**Kick-off: compact air cylinder with position sensing**

Our customer builds feeding, lifting and clamping stations for a large appliance manufacturer, which reopens its contract every year. They want one small double-acting air cylinder that fits all their stations and that their own fitters can reseal with hand tools. We expect to make 50,000 a year.

**Duty**
- Stroke 20 mm: never short, and at most 1 mm over.
- Lift 8 kg outward at 0.5 MPa and 100 mm/s. The theoretical force must be at least twice the weight.
- Run at up to 500 mm/s with light tooling of 0.3 kg.
- The load runs on its own guide, so the rod sees only a few newtons sideways.
- Work from 0.05 to 1.0 MPa, unloaded at the low end. Proof pressure is 1.5 MPa.
- Air is filtered and unlubricated, at -10 to 60 °C.

**Room and mass**
- Within a 40 mm square, and 62 mm long with the rod in.
- At most 180 g, since some units ride on moving slides.

**What it must fit**
- Two M5 socket-head screws (ISO 4762), parallel to the stroke and 36 mm apart on the diagonal. They may come from either end, with their heads sunk.
- An M5 screw that enters the rod end by 7 mm. Fitters hold the rod with an 8 mm spanner.
- M5 x 0.8 air fittings. Hoses reach the cylinder from one side only.
- The customer's magnetic position switches, which lie against a flat face. Each is held by an M3 screw and a square nut (DIN 562), and must adjust to either end of the stroke.

**Our side**
We are a turning and milling shop with no casting tools. Final assembly is by hand at one bench.

---

**What 8 kg asks of the bore**

The load weighs 8 x 9.81 = 78.5 N, so the theoretical force must be 157 N at 0.5 MPa. That takes 314 mm², which is a 20 mm bore. A 16 mm bore gives only 100 N. A 25 mm bore does not fit between the mounting screws. Their 9 mm counterbores come within 13.5 mm of the axis, and a 25 mm bore with a collar seat 2 mm larger would reach exactly that far.

The rod is 10 mm. This leaves 236 mm² for the return, or 118 N at 0.5 MPa. At 1.0 MPa the forces are 314 N out and 236 N back. An 8 mm rod with the same tip cone would leave about 0.2 mm of metal round the M5 countersink.

The stops see more than the air does. The 8 kg load at 100 mm/s carries 0.04 J. The light tooling at 500 mm/s, with 37 g of piston and rod, carries about the same. I design the stops for 0.055 J. I estimate peaks of 2.9 kN at the front and 4.3 kN at the stiffer rear, both still to be tested.

**One block, closed at the back**

A round tube with two heads would need a bracket for the diagonal screws. A square block takes them directly, so the body is 36 mm square. The counterbores then leave 0.8 mm to the flat sides, but the screw heads bear on the floors, not on these walls.

The rear could be a second collar and ring. That would take about 7.4 mm where a solid wall takes 4 mm. It would still fit in the length, but it adds a seal, a ring and a leak path. I bore the block blind instead. At proof pressure the wall sees 0.75 x 1.5 x (10.2 / 4)² = 7 MPa. The rear stop blow loads it far more, with an estimated 90 MPa against a yield of 170 MPa, still to be tested. Fatigue at its 0.4 mm corner radius has to be worked out before release; 6 mm of spare length allows a thicker wall.

**Finding room for the switches**

A rail on a flat side would stand 6.5 mm proud and make the body 42.5 mm, which is too wide. The screws use two opposite corners, so I cut a third corner off at 45 degrees, 13.2 mm from the axis, and stand the rail on that slope inside the square. The slope leaves about 8 mm on each side of the rail for a switch. A 5.8 x 3.1 mm channel takes the M3 square nut and runs the whole length, so it covers both ends of the stroke.

The piston carries a 19.4 mm magnet ring. The switch face is 3.5 mm from it, through 3.2 mm of aluminium.

**A body sawn from bar**

A steel body of this shape would weigh about 320 g. In aluminium 6063-T6 it weighs 110 g. At 50,000 a year we use 2.6 km of bar before saw cuts, which justifies an extrusion die that gives the outline, slope and rail channel without milling. The bar is solid because the bore is blind.

Each length is sawn, bored, drilled, tapped and tumbled, then honed and hard anodised for the sliding seal. The hone needs a run-out, so the last 2.4 mm of the bore is relieved to 20.4 mm. The edges that seals enter over have 20 degree leads.

**Closing the front**

A threaded collar would need locking and a special spanner. A DIN 472 ring, 22 x 1 mm, needs only pliers. At proof pressure the piston pushes the collar against it with 471 N. Allowing for the ring's gap, the groove wall has about 30 mm² in contact, so it sees 16 MPa, and about 97 MPa in the estimated stop blow. The alloy yields at 170 MPa or more.

The collar is turned from aluminium 6061-T6, slotted and anodised, and the rod slides directly in it with 0.04 mm of play. A separate bush would carry more side load, but the load has its own guide. The flange stops 0.15 mm short of the step in the bore, so the ring has slack to spring into its groove.

**Air that still gets in at the stops**

Both M5 ports are in the left side, the full-width face beside the one that carries the label. Each leads into its chamber through a 1.5 mm drilling. At 500 mm/s the air in the drilling moves at 314 / 1.77 x 0.5 = 89 m/s, well below the speed of sound.

At each end of the stroke the metal beside the drilling is turned down to 18 mm, so the port stays open. The piston rests on a raised land of 14 mm, and pressure can act on the 160 mm² outside it. The piston seal crosses neither drilling in service.

That area alone would be too small to start from. At the rear it would give 80 N at 0.5 MPa, less than the weight and the drag together. A 2 mm slot across the piston's rear land therefore lets air straight into the 9.2 mm countersink, and 236 mm² gives 118 N.

At the front it would give the return only 8 N at 0.05 MPa, where the seals may drag with 10 N. Two crossed slots, 6 mm wide, leave 23 mm² of the collar's land in contact. Air then acts on 213 mm² and gives 10.6 N. The 2.9 kN blow puts 126 MPa on what is left of the land, against a yield of about 240 MPa. All the slots are 0.2 mm deep, so the piston's stays clear of the flared rod end.

**Piston and rod as one unit**

The piston is aluminium 6061-T6, turned, slotted and chromated. The rod is stainless steel 304, turned, ground and polished, so neither its sliding surface nor its thread relies on plating.

A screw through the piston would be another piece to lock. Instead the rod has a shoulder and a 7 mm spigot, whose hollow end is flared into a countersink by an orbital riveter. The lip is 1 mm thick and needs an estimated 1.3 kN, to be tested. The flare is loaded most when the piston meets the collar and the load pulls on: 2.9 kN over 23 mm² is 126 MPa. The hollow neck has only 18.5 mm² and sees 157 MPa, against a yield of about 205 MPa.

The shoulder is the tightest place. It bears on 21 mm² of the piston, so the 4.3 kN blow gives about 205 MPa against a yield of about 240 MPa.

**Seals light enough for 0.05 MPa**

The return has only 236 x 0.05 = 11.8 N at the lowest pressure. A heavily squeezed piston seal would use that up, so I choose a narrow two-way ring, 20.5 mm across when free, squeezed about 8 percent. A U-cup seals the rod. I estimate 8 to 10 N of drag for the two together.

One O-ring seals the collar in the body and another seals the rod in the piston, each squeezed 20 percent. All are nitrile, which suits -10 to 60 °C. Seals, magnet and retaining ring are bought. There is no wiring inside, and the switch leads run along the outside.

**Building and resealing**

1. Fit the O-ring and piston to the rod, flare the spigot, then add magnet and piston seal.
2. Grease the bore and slide this unit in.
3. Fit the rod seal and O-ring to the collar, and ease it over the rod's coned tip.
4. Spring in the retaining ring, test, and stick on the label, which is die-cut from metallised polyester.

Taking out the one ring frees the three seals that wear or are disturbed in service. The O-ring inside the piston is permanent.

**Check against the brief**

- Stroke: met, 20.3 mm from stop to stop. The spare 0.3 mm covers the ring and four turned lengths.
- 8 kg at 0.5 MPa and 100 mm/s: met in travel, with 157 N and nothing to spare, and air at 18 m/s in the drilling. From the rear stop, the slotted land gives 118 N against about 89 N of weight and drag. Starting is to be tested.
- 500 mm/s and the stop blows: to be tested.
- 0.05 MPa: to be tested. From rest the first push is 11.8 N outward and 10.6 N back, little more than the 8 to 10 N of drag.
- 1.0 MPa working, 1.5 MPa proof: met by the sums above; each unit is leak-tested.
- Temperature and unlubricated air: met by nitrile and initial grease; seal life is to be tested.
- Size: met, 36 x 36.1 x 56 mm with the label.
- Mass: met, about 155 g estimated.
- Screws, rod thread, spanner and ports: met, with 9 mm counterbores 7 mm deep at both ends, 8.5 mm of thread, flats 7.95 mm apart and M5 x 0.8 ports.
- Switches: the 5.5 mm nut fits its channel. We need the customer's switch size to compare with the 8 mm beside the rail; the switching points are to be tested.
- Hoses from one side: met by both ports, but open for the valve described below.
- Resealing with hand tools: met, with circlip pliers.
- 50,000 a year at one bench: not shown. A 2,000-hour year leaves 144 s a unit, so assembly and leak test must be timed.

I accept two limits. The rod carries only a few newtons sideways, and it can turn freely.

I do not accept a third, and here the design misses a need: nothing holds the rod when the air fails, and 8 kg could fall on a fitter's hand. Before release for lifting, the rear port needs a pilot-operated check valve, with a hand vent to empty the cylinder once the load is propped and before the ring comes out. Leakage past it and past the light piston seal, and its effect on speed, are to be tested. Stations that lift nothing go without it, as 0.05 MPa may not open it. Which valve suits the M5 port and the 180 g limit, and where it and its pilot hose find room beside the front fitting, has to be worked out. The model still lacks this valve and its hand vent.

design.py (build123d, millimetres) builds the pieces and their assembly, and ends with product, the parts list, where each made piece names the folder of its shop programs. Its other words: bodies: what moves as one, the first standing still; joins: how the copies of a body hold; joints: a tree, each at 0 in the pose drawn; flexible: thin and springy; stops: copies that meet at the end of a range; order: each copy with the way it comes from, and how far; show: about six seconds of the product at work; set: formed after fitting; yearly: how many are made in a year; spec: the ratings, loads, sizes and flows of such a product; turn: leaves its place by turning; drives: what moves each axis; tools: tool points with their payload.

FILE: design.py
"""Compact double-acting air cylinder with magnet and switch rail: 20 bore, 20 stroke.

Each round piece has its axis on z. The machined ones have their front at z = 0, and depths run toward -z.
"""
from math import pi, radians, tan

from build123d import *


BORE = 20  # H9, honed and hard anodised
STROKE = 20
TRAVEL = STROKE + 0.3  # stop to stop: within +1.0/0 at the limits of the ring and four turned lengths
EDGE = 0.3  # lead-in chamfers
ROOT_R = 0.4  # at turned shoulders
SEAT_R = 0.2  # at the bottom of the collar's seat
SEAL_LEAD = 20  # degrees, where a seal enters a bore

# Body
BODY_W = 36
BODY_L = 31.5 + STROKE
CORNER_D = 47
PROFILE_R = 0.4
RAIL_ANGLE = -45
SLOPE_AT = 13.2  # from the axis to the face that the switches lie on
RAIL_W, RAIL_H = 8, 6.5
CHANNEL_W, CHANNEL_H = 5.8, 3.1  # for an M3 square nut, DIN 562
RAIL_LIP, RAIL_SLIT = 1.2, 3.2
MOUNT_PCD, MOUNT_ANGLE = 36, 45
MOUNT_D, CBORE_D = 5.5, 9  # for ISO 4762 M5
CBORE_EDGE = 0.2
CBORE_DEPTH = 7  # at both ends
SEAT_D = 22
MOUTH_LEAD = 0.7
SEAT_DEPTH, BORE_LEAD = 7.5, 1.5
REAR_WALL = 4  # left solid: the bore is blind
BORE_DEPTH = BODY_L - REAR_WALL
RELIEF_D, RELIEF_W = 20.4, 2.4  # run-out for the hone, which the rear port opens into
RELIEF_RAMP = (RELIEF_D - BORE) / 2 / tan(radians(SEAL_LEAD))
M5, M5_PITCH, M5_CORE = 5, 0.8, 4.2  # ISO 261 M5 x 0.8: both ports and the rod end
PORTS_AT = (10.5, BODY_L - 5.5)  # in the left side
PORT_THREAD, PORT_DEPTH, ORIFICE_D = 5.2, 6.5, 1.5

# Retaining ring, DIN 472 22 x 1; it bears on its groove's front wall
RING_AT, RING_T = 1.5, 1
RING_GROOVE_D, RING_GROOVE_W = 23, 1.1  # DIN 472
RING_BACK, RING_OFFSET = 2.5, 0.6  # width opposite the gap; offset of the inner edge
LUG_D, LUG_HOLE, LUG_PCD, LUG_ANGLE = 3.6, 2, 19.6, 29
RING_GAP_ANGLE = 100

# Collar
LAND_AT, LAND_D, LAND_TAPER = 0.5, 13, 10
LAND_EDGE = 0.2
LAND_H = RING_AT + RING_T - LAND_AT
GUIDE_D = 10
COLLAR_D, COLLAR_LEAD = SEAT_D - 0.08, 0.5  # a slip fit after both are anodised
COLLAR_FLOAT = 0.15  # lets the ring seat; air holds the collar forward against it
FLANGE_END = SEAT_DEPTH - COLLAR_FLOAT - LAND_AT
COLLAR_L, NOSE_D = 10.7, 18  # the nose leaves the front port open
STOP_D, STOP_H = 14, 0.5  # stop lands of collar and piston, with an air relief round them
SLOT_H, COLLAR_SLOT_W, PISTON_SLOT_W = 0.2, 6, 2  # across the stop lands, so that air gets under them at once
GASKET_ID, GASKET_CORD = 20, 1
GASKET_GROOVE_D, GASKET_GROOVE_W, GASKET_GROOVE_AT = 20.4, 1.3, 4
CUP_GROOVE_D, CUP_GROOVE_W, CUP_GROOVE_AT = 14, 3.2, 3.2
CUP_H, CUP_HEEL, CUP_LIP = 2.8, 1.2, 0.6  # rod seal
CUP_FLARE, CUP_RELIEF = 0.25, 0.1  # a side: the free lips beyond the groove, the heel within it

# Piston
PISTON_AT = LAND_AT + COLLAR_L + TRAVEL
PISTON_D, PISTON_L = BORE - 0.1, BORE_DEPTH - PISTON_AT
TAIL_D, TAIL_L = 18, 2.5  # leaves the rear port open
GROOVE_D = 14  # under magnet and seal
MAGNET_GROOVE_AT, MAGNET_GROOVE_W = 2.5, 4
MAGNET_D, MAGNET_W, MAGNET_SPLIT = 19.4, 3.8, 0.3
SEAL_GROOVE_AT, SEAL_GROOVE_W = 9, 2.6
SEAL_FREE_D = 20.5  # a light interference, so that the lowest working pressure moves the piston
SEAL_W, SEAL_WAIST, SEAL_WAIST_R = 2.2, 1.4, 0.7
SOCKET_DEPTH, SPIGOT_HOLE = 8, 7
FLARE_D, FLARE_ANGLE = 9.2, 30  # countersink that the rod is staked into
FLARE_DEPTH = (FLARE_D - SPIGOT_HOLE) / 2 / tan(radians(FLARE_ANGLE))
SPIGOT_LEAD = ROOT_R  # clears the radius at the rod's shoulder

# Rod
ROD_D = GUIDE_D - 0.04  # running fit
ROD_OUT = 4.5
TIP_L, TIP_ANGLE = 2, 30
TIP_D = ROD_D - 2 * TIP_L * tan(radians(TIP_ANGLE))
FLATS_AF, FLATS_L, RAMP_ANGLE = 8 - 0.05, 4.5, 30  # for an 8 mm spanner, ISO 691
FLATS_TURN = 20
ROD_THREAD, ROD_HOLE = 8.5, 10  # for a screw that goes 7 deep
ROD_CSK_D = 5.2
DRILL_POINT = 140
SHOULDER_AT = ROD_OUT + PISTON_AT + SOCKET_DEPTH
SPIGOT_D = SPIGOT_HOLE - 0.03  # slip fit
PISTON_GASKET_ID, ROD_GROOVE_D = 8, 8.4  # an O-ring seals the rod in the piston's socket
ROD_GROOVE_AT = SHOULDER_AT - SOCKET_DEPTH / 2
HEAD_SUNK = 0.3  # the staked end lies below the piston's rear face
ROD_L = ROD_OUT + PISTON_AT + PISTON_L - HEAD_SUNK
HEAD_D = FLARE_D - 2 * HEAD_SUNK * tan(radians(FLARE_ANGLE))
HEAD_H = (HEAD_D - SPIGOT_D) / 2 / tan(radians(FLARE_ANGLE))
HOLLOW_D, HOLLOW_DEPTH = 5, 2.5  # drilled in the spigot, it leaves a 1 mm lip to flare
HOLLOW_AT = ROD_L - HOLLOW_DEPTH
ROD_BLANK_L = ROD_L + round(HEAD_H * (HEAD_D - SPIGOT_D) / (SPIGOT_D + HOLLOW_D), 1)  # with the metal for the flare

# Label
LABEL_L, LABEL_W, LABEL_R = 26, 16, 2
LABEL_T = 0.1

HANGING = (Align.CENTER, Align.CENTER, Align.MAX)
STANDING = (Align.CENTER, Align.CENTER, Align.MIN)


def rise(length, angle):
    return length * tan(radians(angle))


def band(inner_d, outer_d, depth, width):
    """Half section of a ring or groove that starts at depth."""
    with BuildSketch(Plane.XZ) as section:
        with Locations((inner_d / 2, -depth)):
            Rectangle((outer_d - inner_d) / 2, width, align=(Align.MIN, Align.MAX))
    return section.sketch


def rims(part, *places):
    """The circular edges about z at each (diameter, depth)."""
    circles = part.edges().filter_by(GeomType.CIRCLE)
    return [e for e in circles for d, depth in places
            if abs(e.radius - d / 2) < 1e-3 and (e.arc_center - Vector(0, 0, -depth)).length < 1e-3]


def body_profile():
    """Outline of the extrusion: a square with three rounded-off corners, and the rail in place of the fourth."""
    outward, inward = (Align.MIN, Align.CENTER), (Align.MAX, Align.CENTER)
    slope = Rot(0, 0, RAIL_ANGLE) * Pos(SLOPE_AT, 0)
    with BuildSketch() as profile:
        Rectangle(BODY_W, BODY_W)
        Circle(CORNER_D / 2, mode=Mode.INTERSECT)
        with Locations(slope):
            Rectangle(BODY_W, BODY_W, align=outward, mode=Mode.SUBTRACT)
            Rectangle(RAIL_H, RAIL_W, align=outward)
        with Locations(slope * Pos(RAIL_H - RAIL_LIP, 0)):
            Rectangle(CHANNEL_H, CHANNEL_W, align=inward, mode=Mode.SUBTRACT)
            Rectangle(RAIL_LIP, RAIL_SLIT, align=outward, mode=Mode.SUBTRACT)
        fillet(profile.vertices(), PROFILE_R)
    return profile.sketch


def make_body():
    with BuildPart() as body:
        extrude(body_profile(), BODY_L, dir=(0, 0, -1))
        # Bore, collar seat and ring groove, with a lead-in at each edge that a seal meets
        Cylinder(BORE / 2, BORE_DEPTH, align=HANGING, mode=Mode.SUBTRACT)
        Cylinder(SEAT_D / 2, SEAT_DEPTH, align=HANGING, mode=Mode.SUBTRACT)
        for d, depth, lead in ((SEAT_D, 0, MOUTH_LEAD), (SEAT_D, RING_AT + RING_GROOVE_W, MOUTH_LEAD), (BORE, SEAT_DEPTH, BORE_LEAD)):
            with Locations((0, 0, -depth)):
                Cone(d / 2, d / 2 + rise(lead, SEAL_LEAD), lead, align=HANGING, mode=Mode.SUBTRACT)
        revolve(band(BORE, RING_GROOVE_D, RING_AT, RING_GROOVE_W), Axis.Z, mode=Mode.SUBTRACT)
        # Relief at the bottom of the bore, beyond the piston seal's travel
        with Locations((0, 0, RELIEF_W - BORE_DEPTH)):
            Cylinder(RELIEF_D / 2, RELIEF_W, align=HANGING, mode=Mode.SUBTRACT)
            Cone(RELIEF_D / 2, BORE / 2, RELIEF_RAMP, align=STANDING, mode=Mode.SUBTRACT)
        fillet(rims(body, (RELIEF_D, BORE_DEPTH)), ROOT_R)
        fillet(rims(body, (SEAT_D, SEAT_DEPTH)), SEAT_R)
        # Mounting holes, counterbored at both ends
        with PolarLocations(MOUNT_PCD / 2, 2, MOUNT_ANGLE):
            CounterBoreHole(MOUNT_D / 2, CBORE_D / 2, CBORE_DEPTH)
            with Locations((0, 0, -BODY_L)):
                Cylinder(CBORE_D / 2, CBORE_DEPTH, align=STANDING, mode=Mode.SUBTRACT)
        ends = body.edges().filter_by(GeomType.CIRCLE).group_by(Axis.Z)
        chamfer([e for e in ends[0] + ends[-1] if abs(e.radius - CBORE_D / 2) < 1e-3], CBORE_EDGE)
        # Ports, each with a drilling into its chamber
        with Locations(*[Plane((-BODY_W / 2, 0, -depth), z_dir=(-1, 0, 0)) for depth in PORTS_AT]):
            CounterBoreHole(M5_CORE / 2, M5 / 2, PORT_THREAD, PORT_DEPTH)
            Hole(ORIFICE_D / 2, BODY_W / 2)
            Cone(M5 / 2, M5 / 2 + EDGE, EDGE, align=HANGING, mode=Mode.SUBTRACT)
    return body.part


def make_collar():
    land_root_d = LAND_D + 2 * rise(LAND_H, LAND_TAPER)
    nose_end = COLLAR_L - STOP_H
    with BuildPart() as collar:
        Cone(land_root_d / 2, LAND_D / 2, LAND_H, align=HANGING)
        with Locations((0, 0, -LAND_H)):
            Cylinder(COLLAR_D / 2, FLANGE_END - COLLAR_LEAD - LAND_H, align=HANGING)
            Cylinder(NOSE_D / 2, nose_end - LAND_H, align=HANGING)
            Cylinder(STOP_D / 2, COLLAR_L - LAND_H, align=HANGING)
        with Locations((0, 0, -FLANGE_END)):
            Cone(COLLAR_D / 2 - rise(COLLAR_LEAD, SEAL_LEAD), COLLAR_D / 2, COLLAR_LEAD, align=STANDING)
        Hole(GUIDE_D / 2)
        revolve(band(GUIDE_D, CUP_GROOVE_D, CUP_GROOVE_AT, CUP_GROOVE_W), Axis.Z, mode=Mode.SUBTRACT)
        revolve(band(GASKET_GROOVE_D, SEAT_D, GASKET_GROOVE_AT, GASKET_GROOVE_W), Axis.Z, mode=Mode.SUBTRACT)
        fillet(rims(collar, (land_root_d, LAND_H), (NOSE_D, FLANGE_END), (STOP_D, nose_end)), ROOT_R)
        chamfer(rims(collar, (GUIDE_D, 0), (GUIDE_D, COLLAR_L), (COLLAR_D, LAND_H), (NOSE_D, nose_end)), EDGE)
        chamfer(rims(collar, (LAND_D, 0)), LAND_EDGE)
        # Crossed air slots in the stop land
        with Locations((0, 0, -COLLAR_L)):
            Box(NOSE_D, COLLAR_SLOT_W, SLOT_H, align=STANDING, mode=Mode.SUBTRACT)
            Box(COLLAR_SLOT_W, NOSE_D, SLOT_H, align=STANDING, mode=Mode.SUBTRACT)
    return collar.part


def make_piston():
    """Three lands, with the grooves for magnet and seal between them"""
    tail_at, tail_end = PISTON_L - TAIL_L, PISTON_L - STOP_H
    with BuildPart() as piston:
        Cylinder(PISTON_D / 2, tail_at, align=HANGING)
        Cylinder(TAIL_D / 2, tail_end, align=HANGING)
        Cylinder(STOP_D / 2, PISTON_L, align=HANGING)
        revolve(band(GROOVE_D, BORE, MAGNET_GROOVE_AT, MAGNET_GROOVE_W), Axis.Z, mode=Mode.SUBTRACT)
        revolve(band(GROOVE_D, BORE, SEAL_GROOVE_AT, SEAL_GROOVE_W), Axis.Z, mode=Mode.SUBTRACT)
        CounterBoreHole(SPIGOT_HOLE / 2, GUIDE_D / 2, SOCKET_DEPTH)
        with Locations((0, 0, -PISTON_L)):
            Cone(FLARE_D / 2, SPIGOT_HOLE / 2, FLARE_DEPTH, align=STANDING, mode=Mode.SUBTRACT)
        fillet(rims(piston, (TAIL_D, tail_at), (STOP_D, tail_end)), ROOT_R)
        chamfer(rims(piston, (PISTON_D, 0), (PISTON_D, tail_at), (TAIL_D, tail_end), (GUIDE_D, 0)), EDGE)
        chamfer(rims(piston, (SPIGOT_HOLE, SOCKET_DEPTH)), SPIGOT_LEAD)
        # Air slot across the rear stop land, into the countersink
        with Locations((0, 0, -PISTON_L)):
            Box(TAIL_D, PISTON_SLOT_W, SLOT_H, align=STANDING, mode=Mode.SUBTRACT)
    return piston.part


def rod_blank():
    """The rod before its spigot is staked."""
    flat, beyond = FLATS_AF / 2, ROD_D
    with BuildPart() as rod:
        Cone(ROD_D / 2, TIP_D / 2, TIP_L, align=HANGING)
        with Locations((0, 0, -TIP_L)):
            Cylinder(ROD_D / 2, SHOULDER_AT - TIP_L, align=HANGING)
            Cylinder(SPIGOT_D / 2, ROD_BLANK_L - TIP_L, align=HANGING)
        fillet(rims(rod, (SPIGOT_D, SHOULDER_AT)), ROOT_R)
        chamfer(rims(rod, (ROD_D, SHOULDER_AT), (SPIGOT_D, ROD_BLANK_L)), EDGE)
        revolve(band(ROD_GROOVE_D, GUIDE_D, ROD_GROOVE_AT, GASKET_GROOVE_W), Axis.Z, mode=Mode.SUBTRACT)
        # Spanner flats, with ramps that the rod seal rides over
        with BuildSketch(Plane.XZ):
            Polygon((flat, 0), (flat, -FLATS_L), (beyond, -FLATS_L - rise(beyond - flat, RAMP_ANGLE)), (beyond, 0), align=None)
            mirror(about=Plane.YZ)
        extrude(amount=ROD_D, both=True, mode=Mode.SUBTRACT)
        # Tapped hole
        CounterSinkHole(M5 / 2, ROD_CSK_D / 2, ROD_THREAD, 90)
        Hole(M5_CORE / 2, ROD_HOLE)
        with Locations((0, 0, -ROD_HOLE)):
            Cone(0, M5_CORE / 2, rise(M5_CORE / 2, 90 - DRILL_POINT / 2), align=HANGING, mode=Mode.SUBTRACT)
        # Hollow rivet end
        with Locations((0, 0, -HOLLOW_AT)):
            Cylinder(HOLLOW_D / 2, ROD_BLANK_L - HOLLOW_AT, align=HANGING, mode=Mode.SUBTRACT)
            Cone(HOLLOW_D / 2, 0, rise(HOLLOW_D / 2, 90 - DRILL_POINT / 2), align=STANDING, mode=Mode.SUBTRACT)
    return rod.part


def make_rod():
    with BuildPart() as rod:
        add(rod_blank())
        # An orbital riveter flares the lip into the piston's countersink, with about 1.3 kN on the rod's tip
        split(bisect_by=Plane.XY.offset(-ROD_L), keep=Keep.TOP)
        with Locations((0, 0, -ROD_L)):
            Cone(HEAD_D / 2, SPIGOT_D / 2, HEAD_H, align=STANDING)
            Cone(HOLLOW_D / 2 + rise(HEAD_H, FLARE_ANGLE), HOLLOW_D / 2, HEAD_H, align=STANDING, mode=Mode.SUBTRACT)
    return rod.part


def make_retaining_ring():
    reach = RING_GROOVE_D
    with BuildPart() as ring:
        with BuildSketch():
            Circle(RING_GROOVE_D / 2)
            with Locations((RING_OFFSET, 0)):
                Circle(RING_GROOVE_D / 2 - RING_BACK + RING_OFFSET, mode=Mode.SUBTRACT)
            Polygon((0, 0), (reach, -rise(reach, LUG_ANGLE)), (reach, rise(reach, LUG_ANGLE)), align=None, mode=Mode.SUBTRACT)
            with PolarLocations(LUG_PCD / 2, 2, -LUG_ANGLE, 2 * LUG_ANGLE, endpoint=True):
                Circle(LUG_D / 2)
                Circle(LUG_HOLE / 2, mode=Mode.SUBTRACT)
            Circle(RING_GROOVE_D / 2, mode=Mode.INTERSECT)
        extrude(amount=-RING_T)
    return ring.part


def make_rod_seal():
    """A U-cup at its free size, lips toward the piston"""
    inner, outer = GUIDE_D / 2, CUP_GROOVE_D / 2
    inner_lip, outer_lip = inner - CUP_FLARE, outer + CUP_FLARE
    with BuildPart() as seal:
        with BuildSketch(Plane.XZ):
            Polygon((inner + CUP_RELIEF, 0), (inner + CUP_RELIEF, -CUP_HEEL), (inner_lip, -CUP_H), (inner_lip + CUP_LIP, -CUP_H),
                    ((inner + outer) / 2, -CUP_HEEL),
                    (outer_lip - CUP_LIP, -CUP_H), (outer_lip, -CUP_H), (outer - CUP_RELIEF, -CUP_HEEL), (outer - CUP_RELIEF, 0), align=None)
        revolve(axis=Axis.Z)
    return seal.part


def make_piston_seal():
    """A narrow two-way ring at its free size, waisted so that it presses lightly"""
    with BuildPart() as seal:
        with BuildSketch(Plane.XZ):
            with Locations(((GROOVE_D + SEAL_FREE_D) / 4, 0)):
                SlotOverall((SEAL_FREE_D - GROOVE_D) / 2, SEAL_W)
                with GridLocations(0, SEAL_WAIST + 2 * SEAL_WAIST_R, 1, 2):
                    Circle(SEAL_WAIST_R, mode=Mode.SUBTRACT)
        revolve(axis=Axis.Z)
    return seal.part


def make_tube_gasket():
    with BuildPart() as gasket:
        Torus((GASKET_GROOVE_D + GASKET_CORD) / 2, GASKET_CORD / 2)  # stretched onto its groove
    return gasket.part


def make_piston_gasket():
    with BuildPart() as gasket:
        Torus((ROD_GROOVE_D + GASKET_CORD) / 2, GASKET_CORD / 2)  # stretched onto its groove
    return gasket.part


def make_magnet():
    """A split flexible ring that works switches on the rail"""
    with BuildPart() as magnet:
        with BuildSketch():
            Circle(MAGNET_D / 2)
            Circle(GROOVE_D / 2, mode=Mode.SUBTRACT)
            Rectangle(MAGNET_D, MAGNET_SPLIT, align=(Align.MAX, Align.CENTER), mode=Mode.SUBTRACT)
        extrude(amount=MAGNET_W / 2, both=True)
    return magnet.part


def make_label():
    with BuildPart() as label:
        with BuildSketch():
            RectangleRounded(LABEL_W, LABEL_L, LABEL_R)
        extrude(amount=LABEL_T)
    return label.part


AXIS_Z = BODY_W / 2


def on_axis(depth, turn=0):
    """A place on the bore's axis, depth behind the body's front face."""
    return Location((0, depth, AXIS_Z), (90, 0, turn))


if __name__ == "__main__":
    assembly = Compound(children=[
        on_axis(0) * make_body(),  # Body-1
        on_axis(LAND_AT) * make_collar(),  # Collar-1
        on_axis(RING_AT, RING_GAP_ANGLE) * make_retaining_ring(),  # Retaining ring-1
        on_axis(LAND_AT + CUP_GROOVE_AT) * make_rod_seal(),  # Rod seal-1
        on_axis(LAND_AT + GASKET_GROOVE_AT + GASKET_GROOVE_W / 2) * make_tube_gasket(),  # Tube gasket-1
        on_axis(-ROD_OUT, FLATS_TURN) * make_rod(),  # Rod-1
        on_axis(ROD_GROOVE_AT - ROD_OUT + GASKET_GROOVE_W / 2) * make_piston_gasket(),  # Piston gasket-1
        on_axis(PISTON_AT) * make_piston(),  # Piston-1
        on_axis(PISTON_AT + MAGNET_GROOVE_AT + MAGNET_GROOVE_W / 2) * make_magnet(),  # Magnet-1
        on_axis(PISTON_AT + SEAL_GROOVE_AT + SEAL_GROOVE_W / 2) * make_piston_seal(),  # Piston seal-1
        Location((0, BODY_L / 2, BODY_W)) * make_label(),  # Label-1
    ])

FRONT, REAR = [0, -1, 0], [0, 1, 0]
ROD_TIP = [0, -ROD_OUT, AXIS_Z]
WORKING_MPA, MOST_MPA, PROOF_MPA = 0.5, 1.0, 1.5
PUSH_AREA = pi * BORE ** 2 / 4
RATED_N, PEAK_N = round(PUSH_AREA * WORKING_MPA), round(PUSH_AREA * MOST_MPA)

product = {
    "name": "Compact air cylinder, 20 bore x 20 stroke",
    "yearly": 50000,
    "pieces": {
        "Body": {"folder": "body", "material": "aluminium 6063-T6", "finish": "anodised aluminium"},
        "Collar": {"folder": "collar", "material": "aluminium 6061-T6", "finish": "anodised aluminium"},
        "Piston": {"folder": "piston", "material": "aluminium 6061-T6", "finish": "aluminium"},
        "Rod": {"folder": "rod", "material": "stainless steel 304", "finish": "polished stainless steel", "set": True},
        "Label": {"folder": "label", "material": "PET", "finish": "#a4a5a8 plastic"},  # metallised, printed and self-adhesive
        "Retaining ring": {"bought": "internal retaining ring (circlip) DIN 472 22 x 1, phosphated", "material": "spring steel", "finish": "blackened steel", "flexible": True},
        "Rod seal": {"bought": "pneumatic U-cup rod seal 10 x 14 x 2.8, NBR 75", "material": "rubber NBR", "finish": "black rubber"},
        "Piston seal": {"bought": f"pneumatic two-way piston seal 20 x 14 x 2.2, {SEAL_FREE_D} free, NBR 75", "material": "rubber NBR", "finish": "black rubber"},
        "Tube gasket": {"bought": f"ORING {GASKET_ID}x{GASKET_CORD}", "material": "rubber NBR", "finish": "black rubber"},
        "Piston gasket": {"bought": f"ORING {PISTON_GASKET_ID}x{GASKET_CORD}", "material": "rubber NBR", "finish": "black rubber"},
        "Magnet": {"bought": f"split ring magnet {MAGNET_D} x {GROOVE_D} x {MAGNET_W}, ferrite bonded in NBR", "material": "rubber NBR", "finish": "#4a3528 plastic", "grams": 2},
    },
    "bodies": {"barrel": ["Body-1"], "rod": ["Rod-1", "Piston gasket-1", "Piston-1", "Magnet-1", "Piston seal-1"]},
    "joins": [
        ["Rod-1", "Piston-1", "stake"],
        ["Retaining ring-1", "Body-1", "snap"],  # closed with pliers, it springs into its groove
        ["Label-1", "Body-1", "glue"],
    ],
    # Air drives the slide. The rod spins without end, against seal friction only
    "joints": [{"name": "stroke", "type": "turn-slide", "on": "barrel", "moves": "rod", "at": [0, 0, AXIS_Z], "axis": FRONT, "range": {"slide": [0, TRAVEL], "turn": [-180, 180]}}],
    "stops": [
        {"joint": "stroke.slide", "at": 0, "between": ["Piston-1", "Body-1"]},
        {"joint": "stroke.slide", "at": TRAVEL, "between": ["Piston-1", "Collar-1"]},
    ],
    # Supply: air at 0.05 to 1.0 MPa from the machine's valve; the rear port extends, the front port retracts. There are no electrics
    # The ratings are pressure times area, outward; the return gives three quarters of them
    "drives": [{"joint": "stroke.slide", "by": ["Body-1", "Piston-1"], "rated": RATED_N, "peak": PEAK_N, "speed": 500, "brake": False}],
    # The load runs on a guide of its own. The stops take 0.055 J: 8 kg at 115 mm/s, or 0.4 kg at 500 mm/s
    "tools": [{"on": "Rod-1", "at": ROD_TIP, "payload_kg": 8}],
    "order": [
        {"put": ["Body-1"]},
        {"group": "piston and rod", "steps": [
            {"put": ["Rod-1"]},
            {"put": ["Piston gasket-1"], "from": REAR, "travel": 20},
            {"put": ["Piston-1"], "from": REAR, "travel": 20},
            {"put": ["Magnet-1"], "from": FRONT, "travel": 50},  # opened at its split to pass the land
            {"put": ["Piston seal-1"], "from": REAR, "travel": 15},
        ]},
        {"put": ["@piston and rod"], "from": FRONT, "travel": 55},
        {"group": "collar with seals", "steps": [
            {"put": ["Collar-1"]},
            {"put": ["Rod seal-1"], "from": FRONT, "travel": 10},  # folded to pass the guide
            {"put": ["Tube gasket-1"], "from": REAR, "travel": 10},
        ]},
        {"put": ["@collar with seals"], "from": FRONT, "travel": 25},
        {"put": ["Retaining ring-1"], "from": FRONT, "travel": 15},
        {"put": ["Label-1"], "from": [0, 0, 1], "travel": 10},
    ],
    "show": [
        {"move": {"stroke.slide": TRAVEL}, "seconds": 1.5},
        {"move": {"stroke.slide": 0}, "seconds": 1.5},
        {"move": {"stroke.slide": TRAVEL}, "seconds": 0.6},
        {"move": {"stroke.turn": 90}, "seconds": 1},  # turned by hand, to bring the flats to a spanner
        {"move": {"stroke.turn": 0}, "seconds": 1},
        {"move": {"stroke.slide": 0}, "seconds": 0.6},
    ],
    "spec": {
        "size": [BODY_W, BODY_L + ROD_OUT, BODY_W],
        "grams": 155,
        # In use, two M5 screws of the machine hold the body
        "mates": [["Body-1", "M5"], ["Body-1", f"holes {MOUNT_PCD}"], ["Rod-1", "M5"]],
        "loads": [{"in": "Body-1", "bar": 10 * PROOF_MPA}, {"joint": "stroke.slide", "newtons": PEAK_N}],
        # Each port fills and vents its own chamber; "out" is that chamber's far side
        "flows": [
            {"of": "air", "bar": 10 * MOST_MPA, "in": [1 - BODY_W / 2, depth, AXIS_Z], "out": [(BORE + NOSE_D) / 4, depth, AXIS_Z]}
            for depth in PORTS_AT
        ],
    },
}
